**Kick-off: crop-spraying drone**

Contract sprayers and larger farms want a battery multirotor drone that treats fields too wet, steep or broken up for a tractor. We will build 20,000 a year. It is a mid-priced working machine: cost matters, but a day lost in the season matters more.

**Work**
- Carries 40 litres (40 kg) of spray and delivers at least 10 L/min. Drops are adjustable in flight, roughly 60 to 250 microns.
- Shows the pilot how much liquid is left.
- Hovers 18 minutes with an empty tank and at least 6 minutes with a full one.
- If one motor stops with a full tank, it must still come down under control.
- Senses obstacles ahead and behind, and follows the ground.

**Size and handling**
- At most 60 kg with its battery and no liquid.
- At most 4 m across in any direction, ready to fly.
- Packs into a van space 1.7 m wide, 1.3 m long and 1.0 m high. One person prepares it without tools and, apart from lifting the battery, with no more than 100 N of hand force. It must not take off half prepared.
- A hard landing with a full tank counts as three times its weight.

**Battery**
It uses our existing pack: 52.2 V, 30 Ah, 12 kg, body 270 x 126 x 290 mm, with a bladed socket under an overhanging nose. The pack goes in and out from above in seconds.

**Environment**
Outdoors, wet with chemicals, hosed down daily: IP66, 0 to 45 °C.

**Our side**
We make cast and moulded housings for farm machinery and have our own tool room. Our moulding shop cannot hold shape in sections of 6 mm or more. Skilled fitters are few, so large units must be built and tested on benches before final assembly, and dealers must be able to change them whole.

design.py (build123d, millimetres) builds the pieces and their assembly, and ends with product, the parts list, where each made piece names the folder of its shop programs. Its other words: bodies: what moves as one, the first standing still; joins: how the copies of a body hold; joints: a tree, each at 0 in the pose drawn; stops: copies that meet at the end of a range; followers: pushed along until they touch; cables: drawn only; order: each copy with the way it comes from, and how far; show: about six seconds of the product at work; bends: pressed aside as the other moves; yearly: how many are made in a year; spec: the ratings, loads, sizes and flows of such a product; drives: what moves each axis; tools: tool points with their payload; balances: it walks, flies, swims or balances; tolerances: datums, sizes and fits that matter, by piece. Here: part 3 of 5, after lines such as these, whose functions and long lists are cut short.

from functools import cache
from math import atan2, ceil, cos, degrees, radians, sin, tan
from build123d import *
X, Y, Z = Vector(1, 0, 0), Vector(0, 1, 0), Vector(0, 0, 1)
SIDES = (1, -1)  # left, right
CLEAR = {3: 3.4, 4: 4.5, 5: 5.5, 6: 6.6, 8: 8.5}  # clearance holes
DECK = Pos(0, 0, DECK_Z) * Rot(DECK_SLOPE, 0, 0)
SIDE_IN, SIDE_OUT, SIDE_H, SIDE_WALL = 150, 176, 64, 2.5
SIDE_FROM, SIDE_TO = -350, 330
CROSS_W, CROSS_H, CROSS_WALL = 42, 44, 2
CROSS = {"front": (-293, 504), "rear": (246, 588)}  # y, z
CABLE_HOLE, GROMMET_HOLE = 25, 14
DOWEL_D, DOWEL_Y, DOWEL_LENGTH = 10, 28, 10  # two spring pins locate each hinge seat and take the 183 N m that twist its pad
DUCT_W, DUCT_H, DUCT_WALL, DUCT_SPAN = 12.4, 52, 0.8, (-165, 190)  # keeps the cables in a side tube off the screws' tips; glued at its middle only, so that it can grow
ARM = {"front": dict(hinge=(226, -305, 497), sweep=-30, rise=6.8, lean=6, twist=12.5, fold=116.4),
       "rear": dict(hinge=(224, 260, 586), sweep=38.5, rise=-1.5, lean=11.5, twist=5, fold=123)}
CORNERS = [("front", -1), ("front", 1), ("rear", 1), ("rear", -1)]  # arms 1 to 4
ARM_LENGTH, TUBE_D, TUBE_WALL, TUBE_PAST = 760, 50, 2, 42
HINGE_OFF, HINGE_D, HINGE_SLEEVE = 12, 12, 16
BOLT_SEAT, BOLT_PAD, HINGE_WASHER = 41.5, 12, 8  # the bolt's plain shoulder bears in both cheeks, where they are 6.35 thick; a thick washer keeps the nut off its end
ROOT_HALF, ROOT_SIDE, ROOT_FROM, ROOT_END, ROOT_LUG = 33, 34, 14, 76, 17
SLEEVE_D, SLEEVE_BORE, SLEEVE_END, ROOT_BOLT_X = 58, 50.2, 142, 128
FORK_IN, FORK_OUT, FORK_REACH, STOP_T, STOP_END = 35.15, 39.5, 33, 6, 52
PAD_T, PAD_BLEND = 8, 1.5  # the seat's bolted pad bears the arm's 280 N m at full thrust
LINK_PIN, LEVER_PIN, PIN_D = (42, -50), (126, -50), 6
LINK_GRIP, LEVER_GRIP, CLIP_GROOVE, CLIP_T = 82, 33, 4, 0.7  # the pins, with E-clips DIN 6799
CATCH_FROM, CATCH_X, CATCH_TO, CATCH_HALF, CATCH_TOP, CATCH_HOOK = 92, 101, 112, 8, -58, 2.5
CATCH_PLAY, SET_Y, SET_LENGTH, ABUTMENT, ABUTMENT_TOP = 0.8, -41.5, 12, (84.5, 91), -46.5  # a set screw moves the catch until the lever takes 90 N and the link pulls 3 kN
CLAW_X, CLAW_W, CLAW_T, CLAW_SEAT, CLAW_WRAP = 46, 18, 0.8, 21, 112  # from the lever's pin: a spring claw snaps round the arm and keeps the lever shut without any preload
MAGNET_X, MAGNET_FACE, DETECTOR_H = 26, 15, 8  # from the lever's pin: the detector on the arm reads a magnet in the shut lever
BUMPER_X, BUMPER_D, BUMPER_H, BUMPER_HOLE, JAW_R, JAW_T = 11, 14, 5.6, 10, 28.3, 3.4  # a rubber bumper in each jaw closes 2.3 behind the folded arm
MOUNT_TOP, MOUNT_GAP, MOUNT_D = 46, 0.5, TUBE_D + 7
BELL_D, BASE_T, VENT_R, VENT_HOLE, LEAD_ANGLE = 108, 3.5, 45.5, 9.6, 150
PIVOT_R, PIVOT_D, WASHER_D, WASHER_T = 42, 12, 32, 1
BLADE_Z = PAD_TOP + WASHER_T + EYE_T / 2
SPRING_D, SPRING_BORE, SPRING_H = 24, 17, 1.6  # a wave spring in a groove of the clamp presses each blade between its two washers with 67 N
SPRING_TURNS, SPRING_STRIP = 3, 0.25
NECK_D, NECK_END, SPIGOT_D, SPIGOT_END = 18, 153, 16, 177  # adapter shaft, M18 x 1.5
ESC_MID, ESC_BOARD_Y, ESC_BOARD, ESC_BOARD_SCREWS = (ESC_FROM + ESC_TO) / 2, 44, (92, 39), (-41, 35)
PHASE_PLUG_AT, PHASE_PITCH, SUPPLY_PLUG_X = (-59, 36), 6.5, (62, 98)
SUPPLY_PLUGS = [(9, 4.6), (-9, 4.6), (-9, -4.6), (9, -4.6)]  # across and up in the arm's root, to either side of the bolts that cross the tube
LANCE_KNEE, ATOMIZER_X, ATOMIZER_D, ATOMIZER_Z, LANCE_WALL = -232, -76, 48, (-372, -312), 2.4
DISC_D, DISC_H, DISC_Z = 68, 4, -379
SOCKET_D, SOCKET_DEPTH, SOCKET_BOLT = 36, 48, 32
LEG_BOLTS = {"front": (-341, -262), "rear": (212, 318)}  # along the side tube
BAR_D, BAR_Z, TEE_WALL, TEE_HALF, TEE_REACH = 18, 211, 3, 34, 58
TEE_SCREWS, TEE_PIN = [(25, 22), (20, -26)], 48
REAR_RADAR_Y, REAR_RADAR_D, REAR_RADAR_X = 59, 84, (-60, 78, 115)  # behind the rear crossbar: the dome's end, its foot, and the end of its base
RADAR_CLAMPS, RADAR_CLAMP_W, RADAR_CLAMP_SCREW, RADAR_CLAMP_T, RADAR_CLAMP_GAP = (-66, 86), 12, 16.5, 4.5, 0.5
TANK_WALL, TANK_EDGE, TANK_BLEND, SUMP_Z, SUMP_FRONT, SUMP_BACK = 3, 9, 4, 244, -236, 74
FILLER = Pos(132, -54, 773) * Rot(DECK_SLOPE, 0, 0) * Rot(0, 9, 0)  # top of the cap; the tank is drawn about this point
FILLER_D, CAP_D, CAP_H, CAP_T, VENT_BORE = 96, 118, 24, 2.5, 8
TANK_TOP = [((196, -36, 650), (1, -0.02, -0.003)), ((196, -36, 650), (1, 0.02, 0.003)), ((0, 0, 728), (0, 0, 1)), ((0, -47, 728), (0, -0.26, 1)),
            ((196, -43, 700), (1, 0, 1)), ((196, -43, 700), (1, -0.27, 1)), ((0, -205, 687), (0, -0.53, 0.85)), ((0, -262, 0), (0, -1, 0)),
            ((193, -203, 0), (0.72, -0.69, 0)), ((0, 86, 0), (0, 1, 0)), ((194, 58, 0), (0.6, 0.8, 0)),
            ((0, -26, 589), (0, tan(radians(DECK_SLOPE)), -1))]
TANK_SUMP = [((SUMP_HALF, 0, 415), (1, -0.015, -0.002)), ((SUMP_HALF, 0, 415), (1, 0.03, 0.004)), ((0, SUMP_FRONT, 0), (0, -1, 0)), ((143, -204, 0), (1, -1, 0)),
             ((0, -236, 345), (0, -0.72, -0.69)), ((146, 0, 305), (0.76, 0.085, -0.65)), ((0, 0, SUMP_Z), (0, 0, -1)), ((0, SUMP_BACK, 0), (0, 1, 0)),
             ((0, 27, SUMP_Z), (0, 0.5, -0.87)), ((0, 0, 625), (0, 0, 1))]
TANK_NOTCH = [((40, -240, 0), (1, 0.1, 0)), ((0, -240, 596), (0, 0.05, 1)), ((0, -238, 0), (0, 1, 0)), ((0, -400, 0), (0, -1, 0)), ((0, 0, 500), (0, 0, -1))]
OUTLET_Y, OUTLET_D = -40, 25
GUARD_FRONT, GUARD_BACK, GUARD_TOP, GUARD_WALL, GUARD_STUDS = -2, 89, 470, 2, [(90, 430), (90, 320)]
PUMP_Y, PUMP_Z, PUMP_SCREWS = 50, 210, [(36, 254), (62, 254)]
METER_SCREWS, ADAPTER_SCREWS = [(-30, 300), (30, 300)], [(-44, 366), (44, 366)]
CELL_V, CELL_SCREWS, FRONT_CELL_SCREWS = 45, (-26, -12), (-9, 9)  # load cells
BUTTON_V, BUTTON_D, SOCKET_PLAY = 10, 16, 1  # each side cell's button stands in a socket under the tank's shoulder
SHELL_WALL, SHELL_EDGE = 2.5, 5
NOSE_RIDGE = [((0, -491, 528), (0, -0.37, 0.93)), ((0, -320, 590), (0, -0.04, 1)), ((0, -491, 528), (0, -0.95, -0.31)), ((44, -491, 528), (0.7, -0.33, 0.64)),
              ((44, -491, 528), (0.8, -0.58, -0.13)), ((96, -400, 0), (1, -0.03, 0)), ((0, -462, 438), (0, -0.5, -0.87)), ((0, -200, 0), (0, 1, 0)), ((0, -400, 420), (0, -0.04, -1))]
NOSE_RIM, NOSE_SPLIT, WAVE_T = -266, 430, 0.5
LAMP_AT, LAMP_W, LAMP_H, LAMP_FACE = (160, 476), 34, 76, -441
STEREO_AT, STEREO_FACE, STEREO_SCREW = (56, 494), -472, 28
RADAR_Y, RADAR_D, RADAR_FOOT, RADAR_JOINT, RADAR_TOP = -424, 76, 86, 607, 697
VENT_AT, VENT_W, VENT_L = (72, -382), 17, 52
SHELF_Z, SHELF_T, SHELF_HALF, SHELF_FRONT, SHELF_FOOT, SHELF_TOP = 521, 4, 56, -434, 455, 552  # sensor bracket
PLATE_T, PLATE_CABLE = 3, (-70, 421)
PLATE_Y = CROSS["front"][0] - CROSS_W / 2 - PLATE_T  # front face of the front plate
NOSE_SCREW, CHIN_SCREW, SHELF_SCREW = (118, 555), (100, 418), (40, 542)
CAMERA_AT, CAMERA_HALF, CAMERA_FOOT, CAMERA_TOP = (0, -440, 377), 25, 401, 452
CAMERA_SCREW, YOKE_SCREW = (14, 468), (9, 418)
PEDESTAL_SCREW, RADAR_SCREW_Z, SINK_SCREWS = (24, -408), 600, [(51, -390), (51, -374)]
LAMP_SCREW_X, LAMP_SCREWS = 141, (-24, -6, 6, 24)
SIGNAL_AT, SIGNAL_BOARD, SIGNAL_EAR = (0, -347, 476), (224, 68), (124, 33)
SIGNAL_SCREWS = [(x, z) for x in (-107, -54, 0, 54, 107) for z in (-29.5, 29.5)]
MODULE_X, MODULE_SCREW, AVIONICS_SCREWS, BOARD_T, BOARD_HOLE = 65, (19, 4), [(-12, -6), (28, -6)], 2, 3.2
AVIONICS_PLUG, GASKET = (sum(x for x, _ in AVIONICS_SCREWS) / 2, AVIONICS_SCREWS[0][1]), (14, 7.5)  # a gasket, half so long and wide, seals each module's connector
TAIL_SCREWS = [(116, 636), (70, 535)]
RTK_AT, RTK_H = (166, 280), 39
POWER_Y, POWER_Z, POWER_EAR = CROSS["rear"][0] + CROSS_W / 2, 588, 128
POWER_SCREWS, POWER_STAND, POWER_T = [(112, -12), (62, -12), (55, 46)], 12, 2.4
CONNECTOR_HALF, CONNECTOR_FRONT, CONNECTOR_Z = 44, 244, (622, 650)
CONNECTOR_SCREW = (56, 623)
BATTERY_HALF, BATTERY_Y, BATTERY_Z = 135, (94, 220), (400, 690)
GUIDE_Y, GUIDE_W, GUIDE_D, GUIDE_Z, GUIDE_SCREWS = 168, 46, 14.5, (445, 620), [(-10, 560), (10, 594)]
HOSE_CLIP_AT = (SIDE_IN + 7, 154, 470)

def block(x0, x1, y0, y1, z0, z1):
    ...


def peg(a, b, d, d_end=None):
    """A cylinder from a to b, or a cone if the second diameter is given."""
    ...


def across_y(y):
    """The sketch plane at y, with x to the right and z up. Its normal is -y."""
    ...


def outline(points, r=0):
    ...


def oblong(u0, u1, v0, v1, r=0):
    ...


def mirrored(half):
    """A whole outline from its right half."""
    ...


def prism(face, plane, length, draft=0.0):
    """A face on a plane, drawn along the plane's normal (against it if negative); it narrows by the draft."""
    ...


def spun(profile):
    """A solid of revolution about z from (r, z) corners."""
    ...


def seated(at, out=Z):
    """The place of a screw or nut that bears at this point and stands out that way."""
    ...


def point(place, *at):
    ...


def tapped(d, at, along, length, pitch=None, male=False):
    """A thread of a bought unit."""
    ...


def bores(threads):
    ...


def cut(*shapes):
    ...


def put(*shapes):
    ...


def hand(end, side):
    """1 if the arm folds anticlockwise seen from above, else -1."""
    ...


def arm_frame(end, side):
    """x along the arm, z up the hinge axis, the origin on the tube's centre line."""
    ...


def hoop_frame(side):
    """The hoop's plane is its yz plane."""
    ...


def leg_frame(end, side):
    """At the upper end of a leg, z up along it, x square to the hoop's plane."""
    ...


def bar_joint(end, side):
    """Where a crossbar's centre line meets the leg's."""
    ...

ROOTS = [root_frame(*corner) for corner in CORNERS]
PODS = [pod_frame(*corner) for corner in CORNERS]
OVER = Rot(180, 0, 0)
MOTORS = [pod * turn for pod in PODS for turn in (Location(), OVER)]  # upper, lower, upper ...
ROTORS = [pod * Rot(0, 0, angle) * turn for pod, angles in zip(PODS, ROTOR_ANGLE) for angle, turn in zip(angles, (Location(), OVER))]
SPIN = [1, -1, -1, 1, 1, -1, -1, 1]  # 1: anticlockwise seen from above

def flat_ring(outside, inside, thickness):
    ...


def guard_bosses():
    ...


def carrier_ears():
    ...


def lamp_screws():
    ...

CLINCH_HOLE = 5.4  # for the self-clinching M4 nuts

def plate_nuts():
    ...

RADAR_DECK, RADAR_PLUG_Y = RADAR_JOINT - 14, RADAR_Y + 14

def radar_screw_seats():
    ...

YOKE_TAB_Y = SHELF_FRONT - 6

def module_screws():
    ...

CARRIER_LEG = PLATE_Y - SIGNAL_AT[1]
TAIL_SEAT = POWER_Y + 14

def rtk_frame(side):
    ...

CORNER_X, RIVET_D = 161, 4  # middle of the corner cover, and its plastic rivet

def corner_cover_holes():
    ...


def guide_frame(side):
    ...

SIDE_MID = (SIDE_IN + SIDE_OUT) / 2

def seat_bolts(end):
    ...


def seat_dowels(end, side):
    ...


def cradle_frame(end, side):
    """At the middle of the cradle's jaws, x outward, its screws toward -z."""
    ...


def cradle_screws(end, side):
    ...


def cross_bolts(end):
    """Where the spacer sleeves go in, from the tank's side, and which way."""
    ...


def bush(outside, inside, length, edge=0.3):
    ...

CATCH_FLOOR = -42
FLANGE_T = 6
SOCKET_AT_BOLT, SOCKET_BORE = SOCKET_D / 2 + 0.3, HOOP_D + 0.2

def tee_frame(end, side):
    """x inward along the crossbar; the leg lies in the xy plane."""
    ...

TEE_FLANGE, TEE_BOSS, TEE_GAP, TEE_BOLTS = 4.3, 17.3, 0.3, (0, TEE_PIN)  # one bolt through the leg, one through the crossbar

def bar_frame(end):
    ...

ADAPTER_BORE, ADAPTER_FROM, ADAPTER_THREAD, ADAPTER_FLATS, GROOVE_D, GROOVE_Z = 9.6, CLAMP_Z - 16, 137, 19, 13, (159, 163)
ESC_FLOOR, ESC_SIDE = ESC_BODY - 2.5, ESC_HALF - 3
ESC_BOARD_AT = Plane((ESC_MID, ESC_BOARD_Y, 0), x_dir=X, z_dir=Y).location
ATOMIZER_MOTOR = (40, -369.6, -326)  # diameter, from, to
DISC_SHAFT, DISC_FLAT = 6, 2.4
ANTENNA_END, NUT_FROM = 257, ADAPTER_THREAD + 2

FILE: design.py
def make_radio_antenna():
    neck, spigot = NECK_D / 2, SPIGOT_D / 2 + 0.1
    with BuildPart() as part:
        put(spun([(neck, ADAPTER_THREAD), (14, ADAPTER_THREAD), (13, NECK_END), (11, NECK_END + 8), (9.5, SPIGOT_END + 7), (5.6, ANTENNA_END - 2), (4, ANTENNA_END), (0, ANTENNA_END),
                  (0, SPIGOT_END + 2), (spigot, SPIGOT_END + 2), (spigot, NECK_END), (neck, NECK_END)]))
    return part.part


def make_fixing_nut():
    with BuildPart() as part:
        put(Pos(0, 0, NUT_FROM) * bush(30, NECK_D, NECK_END - NUT_FROM, 1))
        with PolarLocations(16.5, 8):
            cut(peg((0, 0, NUT_FROM), (0, 0, NECK_END), 6))
    return part.part


FEED_R, FEED_D = 6.6, 4.5  # the liquid runs down beside the shaft


def make_atomizer_motor():
    d, low, high = ATOMIZER_MOTOR
    with BuildPart() as part:
        put(peg((0, 0, low), (0, 0, high), d), peg((FEED_R, 0, high), (FEED_R, 0, high + 10), 9.5))
        cut(peg((0, 0, low), (0, 0, high - 8), DISC_SHAFT + 0.1), peg((FEED_R, 0, low), (FEED_R, 0, high + 10), FEED_D))
    return part.part


DISC_NUT_Z = DISC_Z - DISC_H


def make_atomizer_shaft():
    _, low, high = ATOMIZER_MOTOR
    r, seat = DISC_SHAFT / 2, DISC_Z + DISC_H
    with BuildPart() as part:
        put(spun([(0, high - 8.2), (r, high - 8.2), (r, low - 0.2), (4, low - 0.2), (4, seat), (r, seat), (r, DISC_NUT_Z + 0.3), (2, DISC_NUT_Z + 0.3), (2, DISC_NUT_Z - 4),
                  (0, DISC_NUT_Z - 4)]))
        cut(block(DISC_FLAT, 9, -9, 9, DISC_NUT_Z, seat))
    return part.part


def make_spacer_sleeve():
    return flat_ring(8, CLEAR[4], CROSS_W - CROSS_WALL)


def make_seat_sleeve():
    return flat_ring(10, 6.4, SIDE_OUT - SIDE_IN - SIDE_WALL)


def make_fixing_sleeve():
    return flat_ring(8, 5.3, SIDE_H - SIDE_WALL)


def grommet(hole_d, bore, grip):
    """Its flange stands on z = 0, its sleeve goes down through the wall."""
    r = hole_d / 2 + 0.05
    with BuildPart() as part:
        put(spun([(bore / 2, -grip), (r - 0.4, -grip), (r, 0.6 - grip), (r, 0), (r + 1.4, 0), (r + 1.4, 0.6), (r + 0.6, 1.2), (bore / 2, 1.2)]))
    return part.part


def make_harness_grommet():
    """Its membrane grips each core of the harness."""
    with BuildPart() as part:
        put(grommet(CABLE_HOLE, CABLE_HOLE - 3, PAD_T + SIDE_WALL), peg((0, 0, 0), (0, 0, 1.2), CABLE_HOLE - 2))
        with GridLocations(0, 4.8, 1, 4):
            Cylinder(2.7, 4, mode=Mode.SUBTRACT)
        with GridLocations(10, 4, 2, 4):
            Cylinder(1.6, 4, mode=Mode.SUBTRACT)
    return part.part


def make_cable_grommet():
    return grommet(GROMMET_HOLE, GROMMET_HOLE - 2, 3.5)


def make_lead_grommet():
    return grommet(VENT_HOLE + 0.2, 8, BASE_T)


def make_cradle_bumper():
    """Its dome stands on z = 0; its stem snaps through the jaw."""
    r = BUMPER_HOLE / 2
    with BuildPart() as part:
        put(spun([(0, BUMPER_H), (2.2, BUMPER_H - 0.2), (5, BUMPER_H - 1.7), (6.6, 2.1), (BUMPER_D / 2, 0), (r, 0), (r, -JAW_T), (r + 1, -JAW_T), (r - 0.6, -JAW_T - 4), (0, -JAW_T - 4)]))
    return part.part


def make_vent_valve():
    """Lets air into the tank as the pumps empty it, and no liquid out."""
    r = VENT_BORE / 2
    with BuildPart() as part:
        put(spun([(2.8, 2.5), (5.5, 2.5), (6.2, 1.5), (6.2, 0), (r, 0), (r, -CAP_T), (r + 0.6, -CAP_T), (r - 0.4, -CAP_T - 3), (2.8, -CAP_T - 3)]))
    return part.part


def make_thermal_pad():
    """Between the six switches and the finned floor of the case."""
    with BuildPart() as part:
        put(prism(oblong(ESC_MID, ESC_MID + 29, -18.5, 18.5), across_y(ESC_FLOOR), 1.5))
    return part.part


def make_arm_detector():
    """Bonded on the tube under the lever's magnet; its lead goes straight into the tube."""
    x = LEVER_PIN[0] + MAGNET_X
    with BuildPart() as part:
        put(prism(oblong(x - 7, x + 7, -7, 7, 2), across_y(-20), TUBE_D / 2 + DETECTOR_H - 20))
        cut(peg((x - 10, 0, 0), (x + 10, 0, 0), TUBE_D))
    return part.part


def make_lever_claw():
    """About the lever's pin. Its two jaws close past the middle of the tube, and flare to lead it in."""
    r, flat, centre = TUBE_D / 2 + CLAW_T / 2 + 0.2, 7, -LEVER_PIN[1]

    def at(angle, radius=r):
        return centre - radius * cos(radians(angle)), radius * sin(radians(angle))

    foot = CLAW_SEAT + CLAW_T / 2
    with BuildPart() as part:
        with BuildSketch(Plane.YZ.offset(CLAW_X)):
            with BuildLine():
                Polyline((foot, 0), (foot, flat), at(28))
                ThreePointArc(at(28), at(75), at(CLAW_WRAP))
                Line(at(CLAW_WRAP), at(CLAW_WRAP + 3, r + 5))
                offset(amount=CLAW_T / 2, kind=Kind.ARC)
            make_face()
            mirror(about=Plane.XZ)
        extrude(amount=CLAW_W / 2, both=True)
        cut(peg((CLAW_X, 0, 0), (CLAW_X, centre, 0), CLEAR[4]))
    return part.part


def rear_radar_threads():
    return [tapped(4, (x, RADAR_CLAMP_GAP, side * RADAR_CLAMP_SCREW), Y, 10) for x in RADAR_CLAMPS for side in SIDES]


def along_radar(profile):
    """A body of revolution on the rear radar's axis, from (r, x) corners; the origin is the middle of the crossbar."""
    return seated((0, REAR_RADAR_Y, 0), X) * spun(profile)


def make_rear_radome():
    (tip, foot, _), r = REAR_RADAR_X, REAR_RADAR_D / 2
    with BuildPart() as part:
        put(along_radar([(0, tip), (r - 4, tip), (r - 1.5, tip + 3), (r - 0.5, foot - 12), (r + 1, foot - 12), (r + 1, foot), (0, foot)]))
    return part.part

def make_rear_radar():
    """The radar's base with its socket, and the frame that holds the dome at both ends in two saddles on the crossbar."""
    (tip, foot, end), w = REAR_RADAR_X, RADAR_CLAMP_W / 2
    reach = RADAR_CLAMP_SCREW + 5
    with BuildPart() as part:
        put(along_radar([(0, foot), (REAR_RADAR_D / 2 - 2, foot), (REAR_RADAR_D / 2 - 2, foot + 14), (30, foot + 16), (29, end), (11, end), (11, end + 18), (6, end + 28), (0, end + 28)]))
        for x in RADAR_CLAMPS:
            put(prism(outline([(RADAR_CLAMP_GAP, -reach), (14, -reach), (REAR_RADAR_Y + 10, -12), (REAR_RADAR_Y + 10, 12), (14, reach), (RADAR_CLAMP_GAP, reach)], 2), Plane.YZ.offset(x - w), 2 * w))
        put(block(*RADAR_CLAMPS, BAR_D / 2 + 2, BAR_D / 2 + 6, -12, 12))
        cut(peg((-200, 0, 0), (200, 0, 0), BAR_D), *bores(rear_radar_threads()))
    return part.part


def make_cable_duct():
    w, floor = DUCT_W / 2, SIDE_WALL - SIDE_H / 2
    with BuildPart() as part:
        put(prism(oblong(-w, w, floor, floor + DUCT_H, 2), across_y(DUCT_SPAN[1]), DUCT_SPAN[1] - DUCT_SPAN[0]))
        cut(prism(oblong(DUCT_WALL - w, w - DUCT_WALL, floor + DUCT_WALL, floor + DUCT_H - DUCT_WALL, 1.2), across_y(DUCT_SPAN[1]), DUCT_SPAN[1] - DUCT_SPAN[0]))
    return part.part


def make_hose_clip():
    """Round the hose, with its foot toward -x."""
    stand = HOSE_CLIP_AT[0] - SIDE_IN
    with BuildPart() as part:
        put(peg((0, 0, -5), (0, 0, 5), 11), block(-stand, 1.5 - stand, -8, 8, -8, 8), block(-stand, -3, -2, 2, -5, 5))
        cut(peg((0, 0, -9), (0, 0, 9), 8.4), block(0, 9, -3, 3, -9, 9))
    return part.part


def make_push_rivet():
    """Its head stands on z = 0; its barb snaps behind the tube's wall."""
    r, grip = RIVET_D / 2, SIDE_WALL + 2.4
    with BuildPart() as part:
        put(spun([(0, 1.8), (2.5, 1.6), (4, 0.6), (4, 0), (r, 0), (r, -grip), (r + 0.35, -grip - 0.1), (r - 0.6, -grip - 2), (0, -grip - 2)]))
    return part.part


def radar_threads():
    return [tapped(3, at - out * 3, -out, 8) for at, out in radar_screw_seats()]


def make_nose_radar():
    r, spigot = RADAR_D / 2, RADAR_D / 2 - 2.9
    with BuildPart() as part:
        put(Pos(0, RADAR_Y, 0) * spun([(0, RADAR_DECK + 0.5), (spigot, RADAR_DECK + 0.5), (spigot, RADAR_JOINT), (r, RADAR_JOINT), (r - 1.5, RADAR_TOP), (0, RADAR_TOP)]))
        fillet(part.edges().sort_by(Axis.Z)[-1], 4)
        cut(*bores(radar_threads()))
    return part.part


def sink_threads(side):
    return [tapped(3, (side * x, y, SHELF_Z + SHELF_T), Z, 5) for x, y in SINK_SCREWS]


def vision_module(side):
    """Its fins lie under a vent of the nose cover."""
    (x, y), top, roof = VENT_AT, SHELF_Z + SHELF_T, NOSE_RIDGE[3]
    slope = Plane(roof[0], z_dir=roof[1])
    with BuildPart() as part:
        put(prism(oblong(SHELF_HALF + 2, x + 10, y - VENT_L / 2 - 1, y + VENT_L / 2 + 1, 4), Plane.XY.offset(top - 8), 80))
        for k in range(9):
            cut(block(x - 10, x + 8, y - 23.5 + 5.5 * k, y - 20.5 + 5.5 * k, top - 5, 620).split(slope.offset(-8), Keep.TOP))
        split(bisect_by=slope.offset(-SHELL_WALL - 0.5), keep=Keep.BOTTOM)
        put(block(SINK_SCREWS[0][0] - 5, SHELF_HALF + 4, y - 14, y + 14, top, top + 5))
        cut(*bores(sink_threads(1)))
        if side < 0:
            mirror(about=Plane.YZ, mode=Mode.REPLACE)
    return part.part


def make_left_vision_module():
    return vision_module(1)


def make_right_vision_module():
    return vision_module(-1)


STEREO_T, STEREO_SEAT = 8, SHELF_FRONT - 7


def make_stereo_camera():
    x, z = STEREO_AT
    with BuildPart() as part:
        put(prism(oblong(-x - 9, x + 9, z - 9, z + 9, 8), across_y(SHELF_FRONT), STEREO_T))
        for side in SIDES:
            put(peg((side * x, SHELF_FRONT - 1, z), (side * x, STEREO_FACE, z), 13))
            cut(peg((side * x, STEREO_FACE + 1.5, z), (side * x, STEREO_FACE, z), 7, 10))
            cut(peg((side * STEREO_SCREW, SHELF_FRONT, z), (side * STEREO_SCREW, STEREO_SEAT, z), CLEAR[4]),
                peg((side * STEREO_SCREW, STEREO_SEAT, z), (side * STEREO_SCREW, STEREO_FACE, z), 8))
    return part.part


CAMERA_W, TRUNNION_D, YOKE_TAB_T = 14.5, 8, 3


def make_camera_yoke():
    """About the tilt axis; the thick arm holds the motor."""
    top, tab = CAMERA_FOOT - CAMERA_AT[2] - 0.5, YOKE_TAB_Y - CAMERA_AT[1]
    with BuildSketch() as arm:
        Circle(17)
        Polygon((-17, 0), (17, 0), (13, top), (-13, top), align=None)
    with BuildPart() as part:
        put(prism(arm.sketch.face(), Plane.YZ.offset(-CAMERA_W - 0.5), -19), prism(arm.sketch.face(), Plane.YZ.offset(CAMERA_W + 0.5), 7))
        put(block(-20, 20, -13, 13, top - 5, top), block(-CAMERA_W, CAMERA_W, tab, tab + YOKE_TAB_T, top - 1, YOKE_SCREW[1] - CAMERA_AT[2] + 5))
        cut(peg((-CAMERA_W - 12, 0, 0), (CAMERA_W + 5, 0, 0), TRUNNION_D + 0.1))
        for x, z in mirrored([YOKE_SCREW]):
            cut(peg((x, tab, z - CAMERA_AT[2]), (x, tab + 4, z - CAMERA_AT[2]), 3.2))
    return part.part


def make_tilt_camera():
    with BuildPart() as part:
        put(prism(oblong(-CAMERA_W, CAMERA_W, -12.5, 12.5, 4), across_y(11), 30), peg((-CAMERA_W - 11.8, 0, 0), (CAMERA_W + 4.8, 0, 0), TRUNNION_D))
        cut(peg((0, -16.5, 0), (0, -19, 0), 12, 18))
    return part.part


LAMP_DEPTH, LED_Z, LED_D = 24, 17, 20


def lamp_threads():
    return [tapped(4, (LAMP_SCREW_X - LAMP_AT[0], PLATE_Y - LAMP_FACE, z), -Y, 10) for z in LAMP_SCREWS]


def make_lamp():
    """About the middle of its face. Its stalk reaches back to the front plate; the right lamp is the left one turned over."""
    x, back = LAMP_SCREW_X - LAMP_AT[0], PLATE_Y - LAMP_FACE
    with BuildPart() as part:
        put(prism(oblong(-LAMP_W / 2, LAMP_W / 2, -LAMP_H / 2, LAMP_H / 2, 10), across_y(LAMP_DEPTH), LAMP_DEPTH))
        chamfer(part.faces().sort_by(Axis.Y)[0].edges(), 2)
        put(prism(outline([(16, -14), (back - 14, -29), (back, -29), (back, 29), (back - 14, 29), (16, 14)]), Plane.YZ.offset(x - 4), 8))
        cut(prism(outline([(34, -10), (back - 18, -21), (back - 18, 21), (34, 10)], 4), Plane.YZ.offset(x - 4), 8), *bores(lamp_threads()))
        for z in (-LED_Z, LED_Z):
            cut(peg((0, 0, z), (0, 4, z), LED_D))
    return part.part


def make_lamp_lens():
    with BuildPart() as part:
        put(spun([(0, 0), (LED_D / 2, 0), (LED_D / 2, 3), (LED_D / 2 - 4, 3.8), (0, 3.8)]))
    return part.part


MODULE_FOOT = 4


def module_threads(screws):
    return [tapped(3, (x, y, 0), Z, 8) for x, y in screws]


def sealed_module(face, height, screws):
    """Stands on two feet over the signal board."""
    with BuildPart() as part:
        put(prism(face, Plane.XY.offset(MODULE_FOOT), height))
        chamfer(part.faces().sort_by(Axis.Z)[-1].edges(), 2)
        put(*(peg((x, y, 0), (x, y, MODULE_FOOT), 6) for x, y in screws))
        cut(*bores(module_threads(screws)))
    return part.part


PLUG_IN_SCREWS = [(side * MODULE_SCREW[0], 0) for side in SIDES]


def make_module_gasket():
    """Stuck under a module; the module's screws squeeze it by a sixth."""
    w, h = GASKET
    with BuildPart() as part:
        put(prism(oblong(-w, w, -h, h, 3), Plane.XY, MODULE_FOOT + 0.8))
        cut(prism(oblong(2 - w, w - 2, 2 - h, h - 2, 1), Plane.XY, MODULE_FOOT + 1))
    return part.part


def make_avionics_module():
    return sealed_module(oblong(-18, 41, -24, 9, 4), 16, AVIONICS_SCREWS)


def standoff_threads():
    return [tapped(3, (0, 0, 0), -Z, 8, male=True), tapped(3, Z * CARRIER_LEG, -Z, 10)]


def make_avionics_standoff():
    """Screws into the flight controller through the board, and props the board's middle on the front plate."""
    with BuildPart() as part:
        put(hexagon(5.5, 0, CARRIER_LEG), peg((0, 0, 0), Z * -8, 3))
        cut(*bores(standoff_threads()[1:]))
    return part.part


def make_plug_in_module():
    return sealed_module(oblong(-25, 25, -22, 22, 4), 18, PLUG_IN_SCREWS)


BLADE_PITCH, BLADE_COUNT, BLADE_H = 5.5, 14, 14  # the battery connector's contact blades
BATTERY_RIB, PLUG_FLOAT, POST_X, POST_D = SIDE_IN - 9.5, 1.1, 41, 4  # the pack's sprung contacts float so far each way, so that only the guides locate it


def connector_threads():
    return [tapped(4, (x, POWER_Y, z), -Y, 8.5) for x, z in mirrored([CONNECTOR_SCREW])]


def make_battery_connector():
    """Its foot stands on the cross tube and its ears are screwed to the carrier: the solder takes no load. Two posts centre the pack's contacts before the blades enter."""
    (low, high), (x, z), middle = CONNECTOR_Z, CONNECTOR_SCREW, CONNECTOR_FRONT + 12
    with BuildPart() as part:
        put(block(-CONNECTOR_HALF, CONNECTOR_HALF, CONNECTOR_FRONT, POWER_Y + POWER_STAND, low, high), block(-36, 36, CONNECTOR_FRONT + 2, POWER_Y - 5, POWER_Z + CROSS_H / 2, low))
        put(block(-x - 5, x + 5, POWER_Y - 10, POWER_Y, z - 4.5, z + 4.5))
        with GridLocations(BLADE_PITCH, 0, BLADE_COUNT, 1):
            put(prism(outline(mirrored([(0.8, high), (0.8, high + BLADE_H - 2), (0.2, high + BLADE_H)])), across_y(middle + 8), 16))
        with GridLocations(2 * POST_X, 0, 2, 1):
            put(Pos(0, middle, high) * spun([(0, 0), (POST_D / 2, 0), (POST_D / 2, BLADE_H + 3), (0.5, BLADE_H + 7), (0, BLADE_H + 7)]))
        cut(*bores(connector_threads()))
    return part.part


def make_battery():
    """Its chamfer and the points of its ribs find the guides from 10 aside. Its lugs land on them, its two latches catch under them, and its nose plugs onto the blades."""
    (front, back), (low, top), w = BATTERY_Y, BATTERY_Z, GUIDE_W / 2 - 3.5
    with BuildPart() as part:
        put(prism(oblong(-BATTERY_HALF, BATTERY_HALF, front, back, 14), Plane.XY.offset(low), top - low))
        chamfer(part.faces().filter_by(Axis.Z).edges(), 10)
        put(prism(oblong(-48, 48, back - 20, CONNECTOR_FRONT + 26, 6), Plane.XY.offset(CONNECTOR_Z[1] + 0.5), top - CONNECTOR_Z[1] - 8.5))
        with GridLocations(BLADE_PITCH, 0, BLADE_COUNT, 1):
            cut(block(-0.8 - PLUG_FLOAT, 0.8 + PLUG_FLOAT, CONNECTOR_FRONT + 2.5, CONNECTOR_FRONT + 21.5, CONNECTOR_Z[1], CONNECTOR_Z[1] + BLADE_H + 1))
        with GridLocations(2 * POST_X, 0, 2, 1):
            cut(peg((0, CONNECTOR_FRONT + 12, CONNECTOR_Z[1]), (0, CONNECTOR_FRONT + 12, CONNECTOR_Z[1] + BLADE_H + 8), POST_D + 2 * PLUG_FLOAT))
        rib = outline([(GUIDE_Y + y, z) for y, z in mirrored([(w - 11, low + 11), (w, GUIDE_Z[0] - 4), (w, GUIDE_Z[1])])])
        for side in SIDES:
            put(prism(rib, Plane.YZ.offset(side * 130), side * (BATTERY_RIB - 130)),
                block(side * 130, side * SIDE_IN, GUIDE_Y - 26, GUIDE_Y + 26, GUIDE_Z[1], GUIDE_Z[1] + 30))
            latch = [(-12, 80), (-3.3, 80), (-3.3, -0.2), (-1, -0.2), (-1, -1.5), (-4, -8), (-5.8, -8), (-5.8, 72), (-12, 72)]  # drawn in by the button in the handle
            put(guide_frame(side) * prism(outline([(x, GUIDE_Z[0] + z) for x, z in latch]), across_y(5), 10))
        cut(block(-70, 70, front + 22, back - 22, top - 34, top))
        put(prism(oblong(GUIDE_Y - 22, GUIDE_Y, top - 12, top, 4), Plane.YZ.offset(-72), 144))  # handle
        for k in range(7):
            cut(block(-110, 110, back - 2, back, low + 24 + 22 * k, low + 32 + 22 * k))  # cooling ribs
    return part.part


RTK_STUD = 12


def make_battery_contact():
    """A sprung fork in each slot of the pack's nose, about the foot of its blade. It follows the blade aside, and is drawn 0.1 into it."""
    strip, top, wide = 0.25, BLADE_H + 1, 0.6 + PLUG_FLOAT
    outside = [(wide, top), (wide, top - 3), (0.7 + strip, 6), (wide, 2)]
    inside = [(x - strip, min(z, top - strip)) for x, z in outside]
    with BuildPart() as part:
        put(prism(outline([*outside, *inside[::-1], *((-x, z) for x, z in (*inside, *outside[::-1]))]), across_y(9.5), 19))
    return part.part


def make_rtk_antenna():
    with BuildPart() as part:
        put(spun([(0, -RTK_STUD), (6, -RTK_STUD), (6, 0), (26.5, 0), (26, 10), (20, 13), (18.5, RTK_H - 2), (16.5, RTK_H), (0, RTK_H)]))
    return part.part


CELL_T = 5
CELL = DECK * Pos(0, CELL_V, SIDE_H / 2)
BUTTON_TOP = point(CELL.inverse(), TANK_TOP[-1][0]).Z


def make_side_load_cell():
    """A beam with a tapered button, on which the tank's shoulder lies."""
    with BuildPart() as part:
        put(prism(oblong(-10, 10, CELL_SCREWS[0] - 7, 20, 3), Plane.XY, CELL_T), peg((0, BUTTON_V, CELL_T), (0, BUTTON_V, BUTTON_TOP), BUTTON_D + 2, BUTTON_D))
        cut(block(-11, 11, CELL_SCREWS[1] + 7, 21, 0, 1), *(peg((0, v, 0), (0, v, CELL_T), CLEAR[4]) for v in CELL_SCREWS))
    return part.part


def make_tank_socket():
    """Welded under the tank's shoulder; its flared mouth finds the load cell's button from 4 aside."""
    r, depth = BUTTON_D / 2 + SOCKET_PLAY, BUTTON_TOP - CELL_T - 0.6
    with BuildPart() as part:
        put(spun([(r, 0), (r + 5, 0), (r + 4.5, -depth), (r + 3.2, -depth), (r + 0.6, -2.6)]))
    return part.part


FRONT_CELL = Pos(0, CROSS["front"][0], CROSS["front"][1] + CROSS_H / 2)


def make_front_load_cell():
    """Reaches into the notch of the tank, which lies on its load plate, 2 clear of its end."""
    roof, end = TANK_NOTCH[1], TANK_NOTCH[2][0][1] - CROSS["front"][0] - 2
    with BuildPart() as part:
        put(prism(outline([(-19, 0), (20, 0), (20, 40), (end, 52), (end, 59), (9, 59), (9, CELL_T), (-19, CELL_T)], 1.5), Plane.YZ.offset(-16), 32),
            peg((0, end - 11, 56), (0, end - 11, 66), 9), prism(oblong(-30, 30, end - 17, end - 6, 3), Plane.XY.offset(65), 20))
        cut(*(peg((x, 0, 0), (x, 0, CELL_T), CLEAR[4]) for x in FRONT_CELL_SCREWS), peg((-16, 26, 50), (16, 26, 50), 10))
        split(bisect_by=Plane(point(FRONT_CELL.inverse(), roof[0]), z_dir=roof[1]), keep=Keep.BOTTOM)
    return part.part


PUMP_X, PUMP_EAR, PUMP_OUTLET, PUMP_SPOUT = 34, 3, 17, 36  # the impeller's place
INLET_D, FITTING_D = 10, 14  # the pump's inlet spigot, and the push-in fittings for the hoses


def pump_frame(side):
    """z along the pump, outward from the impeller."""
    return Plane((side * PUMP_X, PUMP_Y, PUMP_Z), x_dir=Y, z_dir=X * side).location


def pump(side):
    at = Vector(PUMP_X + 4, PUMP_Y, PUMP_Z - PUMP_OUTLET)
    with BuildPart() as part:
        put(pump_frame(1) * spun([(0, -22), (INLET_D / 2, -22), (INLET_D / 2, -8), (24, -6), (27, -3), (27, 20), (22, 22), (22, 72), (19, 76), (0, 76)]),
            peg(at, at + Y * PUMP_SPOUT, FITTING_D))
        put(block(PUMP_SCREWS[0][0] - 7, PUMP_SCREWS[1][0] + 7, GUARD_BACK, GUARD_BACK + PUMP_EAR, PUMP_Z + 6, PUMP_SCREWS[0][1] + 7),
            block(PUMP_X - 2, PUMP_X + 32, PUMP_Y, GUARD_BACK, PUMP_Z + 6, PUMP_Z + 18))
        cut(pump_frame(1) * spun([(0, -22), (3.5, -22), (3.5, -0.3), (22, -0.3), (22, 9.3), (11.05, 9.3), (11.05, 30.2), (0, 30.2)]), peg(at, at + Y * PUMP_SPOUT, 7))
        cut(*(peg((x, GUARD_BACK, z), (x, GUARD_BACK + PUMP_EAR, z), 3.9) for x, z in PUMP_SCREWS))
        if side < 0:
            mirror(about=Plane.YZ, mode=Mode.REPLACE)
    return part.part


def make_left_pump():
    return pump(1)


def make_right_pump():
    return pump(-1)


def make_impeller():
    with BuildPart() as part:
        put(spun([(0, 7), (20, 7), (20, 9), (11, 9), (11, 30), (0, 30)]))
        with PolarLocations(0, 6):
            put(block(5, 19.8, -0.8, 0.8, 0, 7))
    return part.part


OUTLET_DROP, OUTLET_PIPE, OUTLET_REACH, HOSE_FROM, HOSE_HALF, HOSE_WALL = SUMP_Z - PUMP_Z, 16, 42, 27, PUMP_X - 10, 3
BOWL_D, BOWL_RIM, BOWL_THREAD, BOWL_FLOOR, STRAINER_D = 40, -55, 10, -56.6, 26  # M40 x 2
SUCTION_TEE = Vector(0, PUMP_Y - OUTLET_Y, -OUTLET_DROP)


def make_tank_outlet():
    """A flange for the weld, a bowl for the strainer, and a spigot for the suction hose."""
    r, bowl, elbow = OUTLET_D / 2 - 0.05, BOWL_D / 2, Vector(0, 0, -OUTLET_DROP)
    with BuildPart() as part:
        put(spun([(0, BOWL_RIM), (bowl, BOWL_RIM), (bowl, -4), (27, -4), (27, 0), (r, 0), (r, TANK_WALL), (0, TANK_WALL)]), peg(elbow, elbow + Y * OUTLET_REACH, OUTLET_PIPE))
        cut(spun([(0, BOWL_RIM), (bowl - 4, BOWL_RIM), (bowl - 4, -9), (STRAINER_D / 2 + 0.1, -9), (STRAINER_D / 2 + 0.1, -6), (10, -6), (10, TANK_WALL), (0, TANK_WALL)]))
        cut(peg(elbow, elbow + Y * OUTLET_REACH, 12))
    return part.part


def make_strainer():
    """The liquid enters at the top and leaves through the mesh in its six windows; the dirt comes out with it."""
    r = STRAINER_D / 2
    with BuildPart() as part:
        put(spun([(0, BOWL_FLOOR), (r, BOWL_FLOOR), (r, -6.2), (r - 1.2, -6.2), (r - 1.2, BOWL_FLOOR + 1.5), (0, BOWL_FLOOR + 1.5)]))
        with PolarLocations(0, 6):
            cut(block(8, r + 1, -5, 5, BOWL_FLOOR + 5, -12))
    return part.part


def make_drain_cap():
    """Unscrews by hand: the tank drains and the strainer drops out."""
    bowl = BOWL_D / 2
    with BuildPart() as part:
        put(spun([(0, BOWL_FLOOR - 3), (bowl + 4, BOWL_FLOOR - 3), (bowl + 5, BOWL_RIM + BOWL_THREAD), (bowl, BOWL_RIM + BOWL_THREAD), (bowl, BOWL_FLOOR), (0, BOWL_FLOOR)]))
        with PolarLocations(bowl + 7, 10):
            cut(peg((0, 0, BOWL_FLOOR - 3), (0, 0, BOWL_RIM + BOWL_THREAD), 8))
    return part.part


def make_suction_hose():
    """A rubber tee from the outlet to both pumps; it takes up their misalignment."""
    start, across = Vector(0, HOSE_FROM, -OUTLET_DROP), X * HOSE_HALF
    with BuildPart() as part:
        put(peg(start, SUCTION_TEE + Y * 11, OUTLET_PIPE + 2 * HOSE_WALL), peg(SUCTION_TEE - across, SUCTION_TEE + across, INLET_D + 2 * HOSE_WALL))
        cut(peg(start, SUCTION_TEE + Y * 8, OUTLET_PIPE - 0.2), peg(SUCTION_TEE - across, SUCTION_TEE + across, INLET_D - 0.2))
    return part.part


def hose_clamp(spigot):
    """Drawn shut, 0.4 into the hose."""
    bore = spigot + 2 * HOSE_WALL - 0.8
    return flat_ring(bore + 1.4, bore, 7)


STUD_H = GUARD_BACK - GUARD_WALL - SUMP_BACK


def make_tank_stud():
    with BuildPart() as part:
        put(spun([(0, 0), (13, 0), (13, 2), (8, 4), (8, STUD_H), (2.5, STUD_H), (2.5, 1.5), (0, 1.5)]))
    return part.part


def make_level_sensor():
    with BuildPart() as part:
        put(spun([(0, 0), (18, 0), (18, 3), (14, 4), (13, 18), (6, 19), (6, 30), (0, 30)]))
    return part.part


METER_X, METER_Y, METER_BORE, METER_FITTING, METER_LEAN = 12, GUARD_BACK + 15, 11, 22, 45  # its fittings lean aft, so that the hoses leave in wide bends


def meter_port(up, beyond=0):
    """The mouth of the left channel's outlet (1) or inlet (-1), or a point so far beyond it."""
    lean = Vector(0, sin(radians(METER_LEAN)), up * cos(radians(METER_LEAN)))
    return Vector(METER_X, METER_Y, METER_SCREWS[0][1] + up * METER_BORE) + lean * (METER_FITTING + beyond)


def guard_box(half, depth, height, screws):
    """A sealed box behind the tank guard, with an ear for each screw."""
    (x, z), _ = screws
    with BuildPart() as part:
        put(prism(oblong(-half, half, z - height / 2, z + height / 2, 4), across_y(GUARD_BACK), -depth))
        chamfer(part.faces().sort_by(Axis.Y)[-1].edges(), 2)
        put(prism(oblong(x - 6, 6 - x, z - 6, z + 6, 5), across_y(GUARD_BACK), -PUMP_EAR))
        cut(*(peg((x, GUARD_BACK, z), (x, GUARD_BACK + PUMP_EAR, z), 3.9) for x, z in screws))
    return part.part


def make_flow_meter():
    with BuildPart() as part:
        put(guard_box(24, 30, 36, METER_SCREWS))
        for shift in (Location(), Pos(-2 * METER_X, 0, 0)):
            put(*(shift * peg(meter_port(up, -METER_FITTING), meter_port(up), FITTING_D) for up in SIDES))
            cut(*(shift * peg(meter_port(up, -METER_FITTING - 2), meter_port(up), 7) for up in SIDES), shift * peg(*(meter_port(up, -METER_FITTING) for up in SIDES), 6.4))
    return part.part


def make_spray_adapter():
    return guard_box(38, 22, 44, ADAPTER_SCREWS)


# ======================================================================== screws, nuts and pins

HEADS = {"ISO4762": {3: (5.5, 3, 2.5), 4: (7, 4, 3), 5: (8.5, 5, 4), 6: (10, 6, 5)},  # diameter, height, key
         "ISO7380": {3: (5.7, 1.65, 2), 4: (7.6, 2.2, 2.5), 5: (9.5, 2.75, 3), 8: (14, 4.4, 5), 14: (21, 6.6, 8)},
         "TAPPING": {2.9: (5.5, 2.4, 2), 3.5: (6.6, 2.9, 2.5), 4.2: (8, 3.5, 3)}}


def hexagon(flats, z, height):
    with BuildSketch() as sketch:
        RegularPolygon(flats / 2, 6, major_radius=False)
    return prism(sketch.sketch.face(), Plane.XY.offset(z), height)


def screw(standard, d, length):
    head, h, key = HEADS[standard][d]
    r, tip = head / 2, [(0.1 * d, -length), (d / 2, 0.8 * d - length)] if standard == "TAPPING" else [(0.38 * d, -length), (d / 2, 0.12 * d - length)]
    crown = {"ISO4762": [(r, 0.9 * h), (0.9 * r, h)], "ISO7380": [(r, 0.15 * h), (0.91 * r, 0.4 * h), (0.7 * key, h)], "TAPPING": [(r, 0.58 * h), (0.65 * r, h)]}[standard]
    with BuildPart() as part:
        put(spun([(0, -length), *tip, (d / 2, 0), (r, 0), *crown, (0, h)]))
        cut(hexagon(key, 0.45 * h, h))
    return part.part


def make_hinge_bolt():
    """ISO 7379: a 12 f9 shoulder, 90 long, and an M10 end."""
    r = HINGE_D / 2 - 0.02
    with BuildPart() as part:
        put(spun([(0, 9), (8.2, 9), (9, 8.2), (9, 0), (r, 0), (r, -89.5), (r - 0.5, -90), (5, -90), (5, -105), (4, -106), (0, -106)]))
        cut(hexagon(6, 4, 9))
    return part.part


def nut(d, flats, h, top=0, dome=False):
    """With top, the height over its nylon ring or its dome."""
    with BuildPart() as part:
        put(hexagon(flats, 0, h))
        if top:
            r = 0.47 * flats
            put(spun([(0, h), (r, h), *([(r, 0.6 * top), (0.7 * r, 0.88 * top), (0.2, top)] if dome else [(r, top)]), (0, top)]))
        cut(peg((0, 0, 0), (0, 0, 0.6 * top if dome else 20), d))
    return part.part


def set_screw(d, length):
    with BuildPart() as part:
        put(spun([(0, -length), (0.38 * d, -length), (d / 2, 0.12 * d - length), (d / 2, 0), (0, 0)]))
        cut(hexagon(d / 2, -0.8 * d, d))
    return part.part


def clevis_pin(grip):
    """Its head stands on z = 0; the groove for the clip begins at the end of its grip."""
    r, groove, end = PIN_D / 2, -grip - CLIP_T - 0.05, -grip - 3
    with BuildPart() as part:
        put(spun([(0, 2), (4.5, 2), (5, 1.5), (5, 0), (r, 0), (r, -grip), (CLIP_GROOVE / 2, -grip), (CLIP_GROOVE / 2, groove), (r, groove), (r, end + 0.6), (r - 0.6, end), (0, end)]))
    return part.part


def make_seat_dowel():
    with BuildPart() as part:
        put(bush(DOWEL_D, DOWEL_D - 4, DOWEL_LENGTH, 0.6))
        cut(block(0, DOWEL_D, -0.3, 0.3, 0, DOWEL_LENGTH))
    return part.part


def make_wave_spring():
    """A split ring of three waves, drawn 0.25 into the washer and the clamp that it presses apart."""
    strip, waves, steps = SPRING_TURNS * SPRING_STRIP, 3, 8  # its nested turns are drawn as one
    rise = (SPRING_H + 0.5 - strip) / 2

    def section(k):
        z = rise * (1 - cos(radians(360 * k / steps))) - 0.25
        return (Plane.XZ * oblong(SPRING_BORE / 2, SPRING_D / 2, z, z + strip)).outer_wire().rotate(Axis.Z, 360 * k / steps / waves)

    with BuildPart() as part:
        put(Solid.make_loft([section(k) for k in range(waves * steps)]))
    return part.part


def make_pin_clip():
    with BuildPart() as part:
        put(flat_ring(9, CLIP_GROOVE, CLIP_T))
        cut(block(0, 5, -1.7, 1.7, 0, CLIP_T))
    return part.part


def make_clinch_nut():
    with BuildPart() as part:
        put(spun([(2, -0.9), (CLINCH_HOLE / 2, -0.9), (CLINCH_HOLE / 2, 0), (3.95, 0), (3.95, 2), (2, 2)]))
    return part.part


def make_detector_magnet():
    with BuildPart() as part:
        put(peg((0, 0, 0), (0, 0, 3), 6))
    return part.part


# ======================================================================== where the copies go

HERE = [Location()]
SIGNAL = Plane(SIGNAL_AT, x_dir=X, z_dir=-Y).location
POWER = Plane((0, POWER_Y, POWER_Z), x_dir=-X, z_dir=Y).location
LEGS = [leg_frame(*corner) for corner in CORNERS]
TEES = [tee_frame(*corner) for corner in CORNERS]
LAMPS = [Pos(side * LAMP_AT[0], LAMP_FACE, LAMP_AT[1]) * Rot(0, 90 - side * 90, 0) for side in SIDES]
CORNER_COVERS = [DECK * Pos(side * CORNER_X, SIDE_TO, 0) * Rot(0, 90 - side * 90, 0) for side in SIDES]
ATOMIZERS = [pod * Pos(ATOMIZER_X, 0, 0) for pod in PODS[2:]]
PIVOTS = [rotor * Rot(0, 0, angle) * Pos(PIVOT_R, 0, 0) for rotor in ROTORS for angle in (0, 180)]
BLADE_KIND = [f"{'Lower' if k // 2 % 2 else 'Upper'} blade {'ccw' if SPIN[k // 2] > 0 else 'cw'}" for k in range(len(PIVOTS))]
CORE_KIND = [f"Blade core {kind.split()[-1]}" for kind in BLADE_KIND]
LINK_PINS, LEVER_PINS = ([root * Pos(*at) * (Location() if hand(*corner) > 0 else OVER) * Pos(0, 0, grip / 2) for root, corner in zip(ROOTS, CORNERS)]
                         for at, grip in ((LINK_PIN, LINK_GRIP), (LEVER_PIN, LEVER_GRIP)))  # heads up
CORNER_NAMES = [f"{end.capitalize()} {'left' if side > 0 else 'right'}" for end, side in CORNERS]
LEVERS = [root * Pos(*LEVER_PIN) for root in ROOTS]
HINGE_BOLTS = [root * seated((0, HINGE_OFF, hand(*corner) * BOLT_SEAT), Z * hand(*corner)) for root, corner in zip(ROOTS, CORNERS)]  # heads up
TUBES = [f"{name} arm tube" for name in CORNER_NAMES]
REAR_RADAR = Pos(0, bar_joint("rear", 1).Y, BAR_Z)
RADAR_CAPS = [REAR_RADAR * Plane((x, 0, 0), x_dir=X, z_dir=-Y).location for x in RADAR_CLAMPS]
PLUG_IN_MODULES = [SIGNAL * Pos(side * MODULE_X, MODULE_SCREW[1], 0) * OVER for side in (-1, 1)]
OUTLET = Pos(0, OUTLET_Y, SUMP_Z)
LEVEL_SENSOR = seated(Vector(TANK_SUMP[4][0]) - X * 95 + X.cross(Vector(TANK_SUMP[4][1])) * 60, TANK_SUMP[4][1])


def on(frames, *places):
    return [frame * place for frame in frames for place in places]


def facing(points, y, out):
    """Screw seats at (x, z) points on a wall across y."""
    return [seated((x, y, z), out) for x, z in points]


def blades(kind):
    return [pivot * Pos(0, 0, BLADE_Z) * (OVER if k // 2 % 2 else Location()) for k, pivot in enumerate(PIVOTS) if kind in (BLADE_KIND[k], CORE_KIND[k])]


AT = {
    # frame
    "Left side tube": [DECK], "Right side tube": [DECK],
    "Front cross tube": [Pos(0, *CROSS["front"])], "Rear cross tube": [Pos(0, *CROSS["rear"])],
    **{f"{name} hinge seat": [root] for name, root in zip(CORNER_NAMES, ROOTS)},
    "Seat bolt": [seated((side * (SIDE_OUT + PAD_T), y, z), X * side) for end, side in CORNERS for y, z in seat_bolts(end)],
    "Seat sleeve": [seated((side * SIDE_OUT, y, z), -X * side) for end, side in CORNERS for y, z in seat_bolts(end)],
    "Harness grommet": [Plane((side * (SIDE_OUT + PAD_T), *CROSS[end]), x_dir=Y, z_dir=X * side).location for end, side in CORNERS],
    "Cable grommet": [*on(MOTORS[1::2], Pos(0, 0, MOUNT_D / 2)), Pos(0, RADAR_PLUG_Y, SHELF_Z + SHELF_T), *facing([PLATE_CABLE], PLATE_Y + PLATE_T, Y)],
    "Spacer sleeve": [Pos(0, *CROSS[end]) * seated(*bolt) for end in ARM for bolt in cross_bolts(end)],
    "Seat dowel": [seated(at - X * side * SIDE_WALL, X * side) for end, side in CORNERS for at in seat_dowels(end, side)],
    "Cable duct": [DECK * Pos(side * SIDE_MID, 0, 0) for side in SIDES],
    "Hose clip": [Pos(side * HOSE_CLIP_AT[0], *HOSE_CLIP_AT[1:]) * Rot(0, 0, 90 - side * 90) for side in SIDES],
    "Arm cradle": [cradle_frame(*corner) for corner in CORNERS],
    "Cradle bumper": [cradle_frame(*corner) * seated((BUMPER_X, 0, up * JAW_R), -Z * up) for corner in CORNERS for up in SIDES],
    "Cradle screw": [seated(at + X * side * 3, X * side) for end, side in CORNERS for at in cradle_screws(end, side)],
    "Battery guide": [guide_frame(side) for side in SIDES],
    "Guide screw": [guide_frame(side) * seated((-3, y, z), -X) for side in SIDES for y, z in GUIDE_SCREWS],
    "Corner cover": CORNER_COVERS,
    "Corner cover rivet": on(CORNER_COVERS, seated(corner_cover_holes()[0]["at"], X)),
    "Side load cell": [CELL * Pos(side * SIDE_MID, 0, 0) for side in SIDES], "Front load cell": [FRONT_CELL],
    "Load cell screw": [*(CELL * Pos(side * SIDE_MID, v, CELL_T) for side in SIDES for v in CELL_SCREWS), *(FRONT_CELL * Pos(x, 0, CELL_T) for x in FRONT_CELL_SCREWS)],
    # landing gear
    **{f"{name} leg fixing": [leg] for name, leg in zip(CORNER_NAMES, LEGS)},
    "Fixing bolt": [DECK * Pos(side * SIDE_MID, v, SIDE_H / 2) for end, side in CORNERS for v in LEG_BOLTS[end]],
    "Fixing sleeve": [DECK * Pos(side * SIDE_MID, v, -SIDE_H / 2) for end, side in CORNERS for v in LEG_BOLTS[end]],
    "Fixing bolt nut": [DECK * seated((side * SIDE_MID, v, -SIDE_H / 2 - FLANGE_T), -Z) for end, side in CORNERS for v in LEG_BOLTS[end]],
    "Hoop": [hoop_frame(side) for side in SIDES],

    "Leg bolt": on(LEGS, seated((0, -SOCKET_AT_BOLT, -SOCKET_BOLT), -Y)), "Leg nut": on(LEGS, seated((0, SOCKET_AT_BOLT, -SOCKET_BOLT), Y)),
    "Crossbar": [bar_frame(end) for end in ARM],
    "Tee clamp head half": TEES, "Tee clamp nut half": TEES,
    "Tee screw": on(TEES, *(Pos(x, y, TEE_FLANGE) for x, y in TEE_SCREWS)), "Tee bolt": on(TEES, *(Pos(x, 0, TEE_BOSS) for x in TEE_BOLTS)),
    "Tee nut": on(TEES, *(seated((x, y, -TEE_FLANGE), -Z) for x, y in TEE_SCREWS), *(seated((x, 0, -TEE_BOSS), -Z) for x in TEE_BOLTS)),
    "Rear radar": [REAR_RADAR], "Rear radome": [REAR_RADAR], "Radar clamp": RADAR_CAPS,
    "Radar clamp screw": on(RADAR_CAPS, *(Pos(0, side * RADAR_CLAMP_SCREW, RADAR_CLAMP_T) for side in SIDES)),
    # nose
    "Front plate": [Plane((0, PLATE_Y + PLATE_T, 0), x_dir=X, z_dir=-Y).location],
    "Clinch nut": facing(plate_nuts(), PLATE_Y + PLATE_T, Y),
    "Signal carrier": [SIGNAL], "Signal board": [SIGNAL],
    "Signal board screw": [SIGNAL * Pos(x, y, BOARD_T) for x, y in SIGNAL_SCREWS],
    "Avionics module": [SIGNAL * Pos(0, 0, BOARD_T)],
    "Radio module": PLUG_IN_MODULES[:1], "Spray module": PLUG_IN_MODULES[1:], "Module gasket": [SIGNAL * Pos(*AVIONICS_PLUG, BOARD_T), *PLUG_IN_MODULES],
    "Module screw": [SIGNAL * Pos(x, y, BOARD_T) for x, y in module_screws()],
    "Avionics standoff": [SIGNAL * Pos(x, y, 0) * OVER for x, y in AVIONICS_SCREWS], "Standoff screw": [SIGNAL * Pos(x, y, -CARRIER_LEG - PLATE_T) * OVER for x, y in AVIONICS_SCREWS],
    "Front bolt": facing(carrier_ears()[:2], PLATE_Y - 3, -Y), "Front nut": facing(carrier_ears()[:2], CROSS["front"][0] + CROSS_W / 2, Y),
    "Carrier screw": facing(carrier_ears()[2:], PLATE_Y - 3, -Y),
    "Sensor bracket": HERE, "Shelf screw": facing(mirrored([SHELF_SCREW]), PLATE_Y + PLATE_T, Y),
    "Left vision module": HERE, "Right vision module": HERE,
    "Vision module screw": [seated((x, y, SHELF_Z), -Z) for x, y in mirrored(SINK_SCREWS)],
    "Stereo camera": HERE, "Stereo screw": facing(mirrored([(STEREO_SCREW, STEREO_AT[1])]), STEREO_SEAT, -Y),
    "Lamp": LAMPS, "Lamp lens": on(LAMPS, *(seated((0, 4, z), -Y) for z in (-LED_Z, LED_Z))),
    "Lamp screw, thread lock": facing(lamp_screws(), PLATE_Y + PLATE_T, Y),
    "Camera bracket": HERE, "Camera bracket screw": facing(mirrored([CAMERA_SCREW]), SHELF_FRONT - 3, -Y),
    "Camera yoke": [Pos(CAMERA_AT)], "Tilt camera": [Pos(CAMERA_AT)], "Yoke screw": facing(mirrored([YOKE_SCREW]), YOKE_TAB_Y + YOKE_TAB_T, Y),
    "Chin cover": HERE, "Chin washer": facing(mirrored([CHIN_SCREW]), PLATE_Y - SHELL_WALL, -Y), "Chin screw": facing(mirrored([CHIN_SCREW]), PLATE_Y - SHELL_WALL - WAVE_T, -Y),
    "Nose cover": HERE, "Nose screw": facing(mirrored([NOSE_SCREW]), PLATE_Y + PLATE_T, Y),
    "Radar pedestal": HERE, "Pedestal screw": [Pos(x, y, SHELF_Z + SHELF_T + 3) for x, y in mirrored([PEDESTAL_SCREW])],
    "Nose radar": HERE, "Radar screw": [seated(*seat) for seat in radar_screw_seats()],
    # tail
    "Power carrier": [POWER], "Power board": [POWER * Pos(0, 0, POWER_STAND)], "Battery connector": HERE,
    "Connector washer": facing(mirrored([CONNECTOR_SCREW]), POWER_Y + 2.5, Y), "Connector screw": facing(mirrored([CONNECTOR_SCREW]), POWER_Y + 2.5 + WAVE_T, Y),
    "Power board screw": [POWER * Pos(x, y, POWER_STAND + POWER_T) for x, y in mirrored(POWER_SCREWS)],
    "Rear bolt": facing(mirrored([(POWER_EAR, POWER_Z)]), POWER_Y - CROSS_W, -Y), "Rear nut": facing(mirrored([(POWER_EAR, POWER_Z)]), POWER_Y + 2.5, Y),
    "Rear housing": HERE, "Housing screw": facing(mirrored(TAIL_SCREWS), TAIL_SEAT + SHELL_WALL, Y),
    "Satellite antenna": [rtk_frame(side) for side in SIDES], "Antenna nut": [rtk_frame(side) * Pos(0, 0, -SHELL_WALL) * OVER for side in SIDES],
    "Battery": HERE,
    "Battery contact": [Pos(0, CONNECTOR_FRONT + 12, CONNECTOR_Z[1]) * place for place in GridLocations(BLADE_PITCH, 0, BLADE_COUNT, 1)],
    # tank
    "Tank": [FILLER], "Tank cap": [FILLER], "Vent valve": [FILLER], "Cap seal": [FILLER * Pos(0, 0, -CAP_T) * OVER],
    "Tank outlet": [OUTLET], "Strainer": [OUTLET], "Drain cap": [OUTLET], "Drain gasket": [OUTLET * Pos(0, 0, BOWL_FLOOR)], "Suction hose": [OUTLET],
    "Outlet hose clamp": [OUTLET * seated((0, HOSE_FROM + 4, -OUTLET_DROP), Y)], "Pump hose clamp": [OUTLET * seated(SUCTION_TEE + X * side * (HOSE_HALF - 9), X * side) for side in SIDES],
    "Tank socket": [CELL * Pos(side * SIDE_MID, BUTTON_V, BUTTON_TOP) for side in SIDES], "Tank stud": facing(mirrored(GUARD_STUDS), SUMP_BACK, Y), "Level sensor": [LEVEL_SENSOR],
    "Tank guard": HERE, "Guard screw": facing(mirrored(GUARD_STUDS), GUARD_BACK, Y),
    "Left pump": HERE, "Right pump": HERE, "Impeller": [pump_frame(side) for side in SIDES],
    "Flow meter": HERE, "Spray adapter": HERE, "Pump screw": facing(guard_bosses(), GUARD_BACK + PUMP_EAR, Y),
    # hinges and latches
    "Arm root": ROOTS, "Hinge sleeve": on(ROOTS, Pos(0, HINGE_OFF, -FORK_IN)),
    "Hinge shim": on(ROOTS, Pos(0, HINGE_OFF, ROOT_HALF), Pos(0, HINGE_OFF, -ROOT_HALF) * OVER),
    "Hinge bolt": HINGE_BOLTS, "Hinge washer": on(HINGE_BOLTS, Pos(0, 0, -2 * BOLT_SEAT) * OVER), "Hinge nut": on(HINGE_BOLTS, Pos(0, 0, -2 * BOLT_SEAT - HINGE_WASHER) * OVER),
    "Cable spool": on(ROOTS, Pos(0, HINGE_OFF, 0)), "Arm detector": ROOTS,
    "Detector magnet": on(LEVERS, seated((MAGNET_X, MAGNET_FACE - 3, 0), Y)), "Lever claw": LEVERS, "Claw screw": on(LEVERS, seated((CLAW_X, CLAW_SEAT + CLAW_T, 0), Y)),
    "Latch link": on(ROOTS, Pos(*LINK_PIN)), "Latch lever": LEVERS, "Latch catch": ROOTS,
    "Link pin": LINK_PINS, "Link pin clip": on(LINK_PINS, Pos(0, 0, -LINK_GRIP - CLIP_T)),
    "Lever pin": LEVER_PINS, "Lever pin clip": on(LEVER_PINS, Pos(0, 0, -LEVER_GRIP - CLIP_T)),
    "Catch screw": on(ROOTS, seated((CATCH_X, CATCH_FLOOR, 0), -Y)), "Set screw, thread lock": on(ROOTS, seated((CATCH_FROM - SET_LENGTH, SET_Y, 0), -X)),
    # arms
    **{name: [root] for name, root in zip(TUBES, ROOTS)}, "Slot grommet": MOTORS, "Phase plug": MOTORS,
    "Supply plug": [root * seated((SUPPLY_PLUG_X[0], y, hand(*corner) * z), X) for root, corner in zip(ROOTS, CORNERS) for y, z in SUPPLY_PLUGS],
    "Root bolt": [arm_frame(*corner) * Pos(ROOT_BOLT_X, 0, SLEEVE_D / 2) for corner in CORNERS],
    "Root nut": [arm_frame(*corner) * Pos(ROOT_BOLT_X, 0, -SLEEVE_D / 2) * OVER for corner in CORNERS],
    "Controller case": MOTORS, "Controller board": on(MOTORS, ESC_BOARD_AT), "Controller lid": MOTORS, "Controller lens": MOTORS, "Controller bracket": MOTORS,
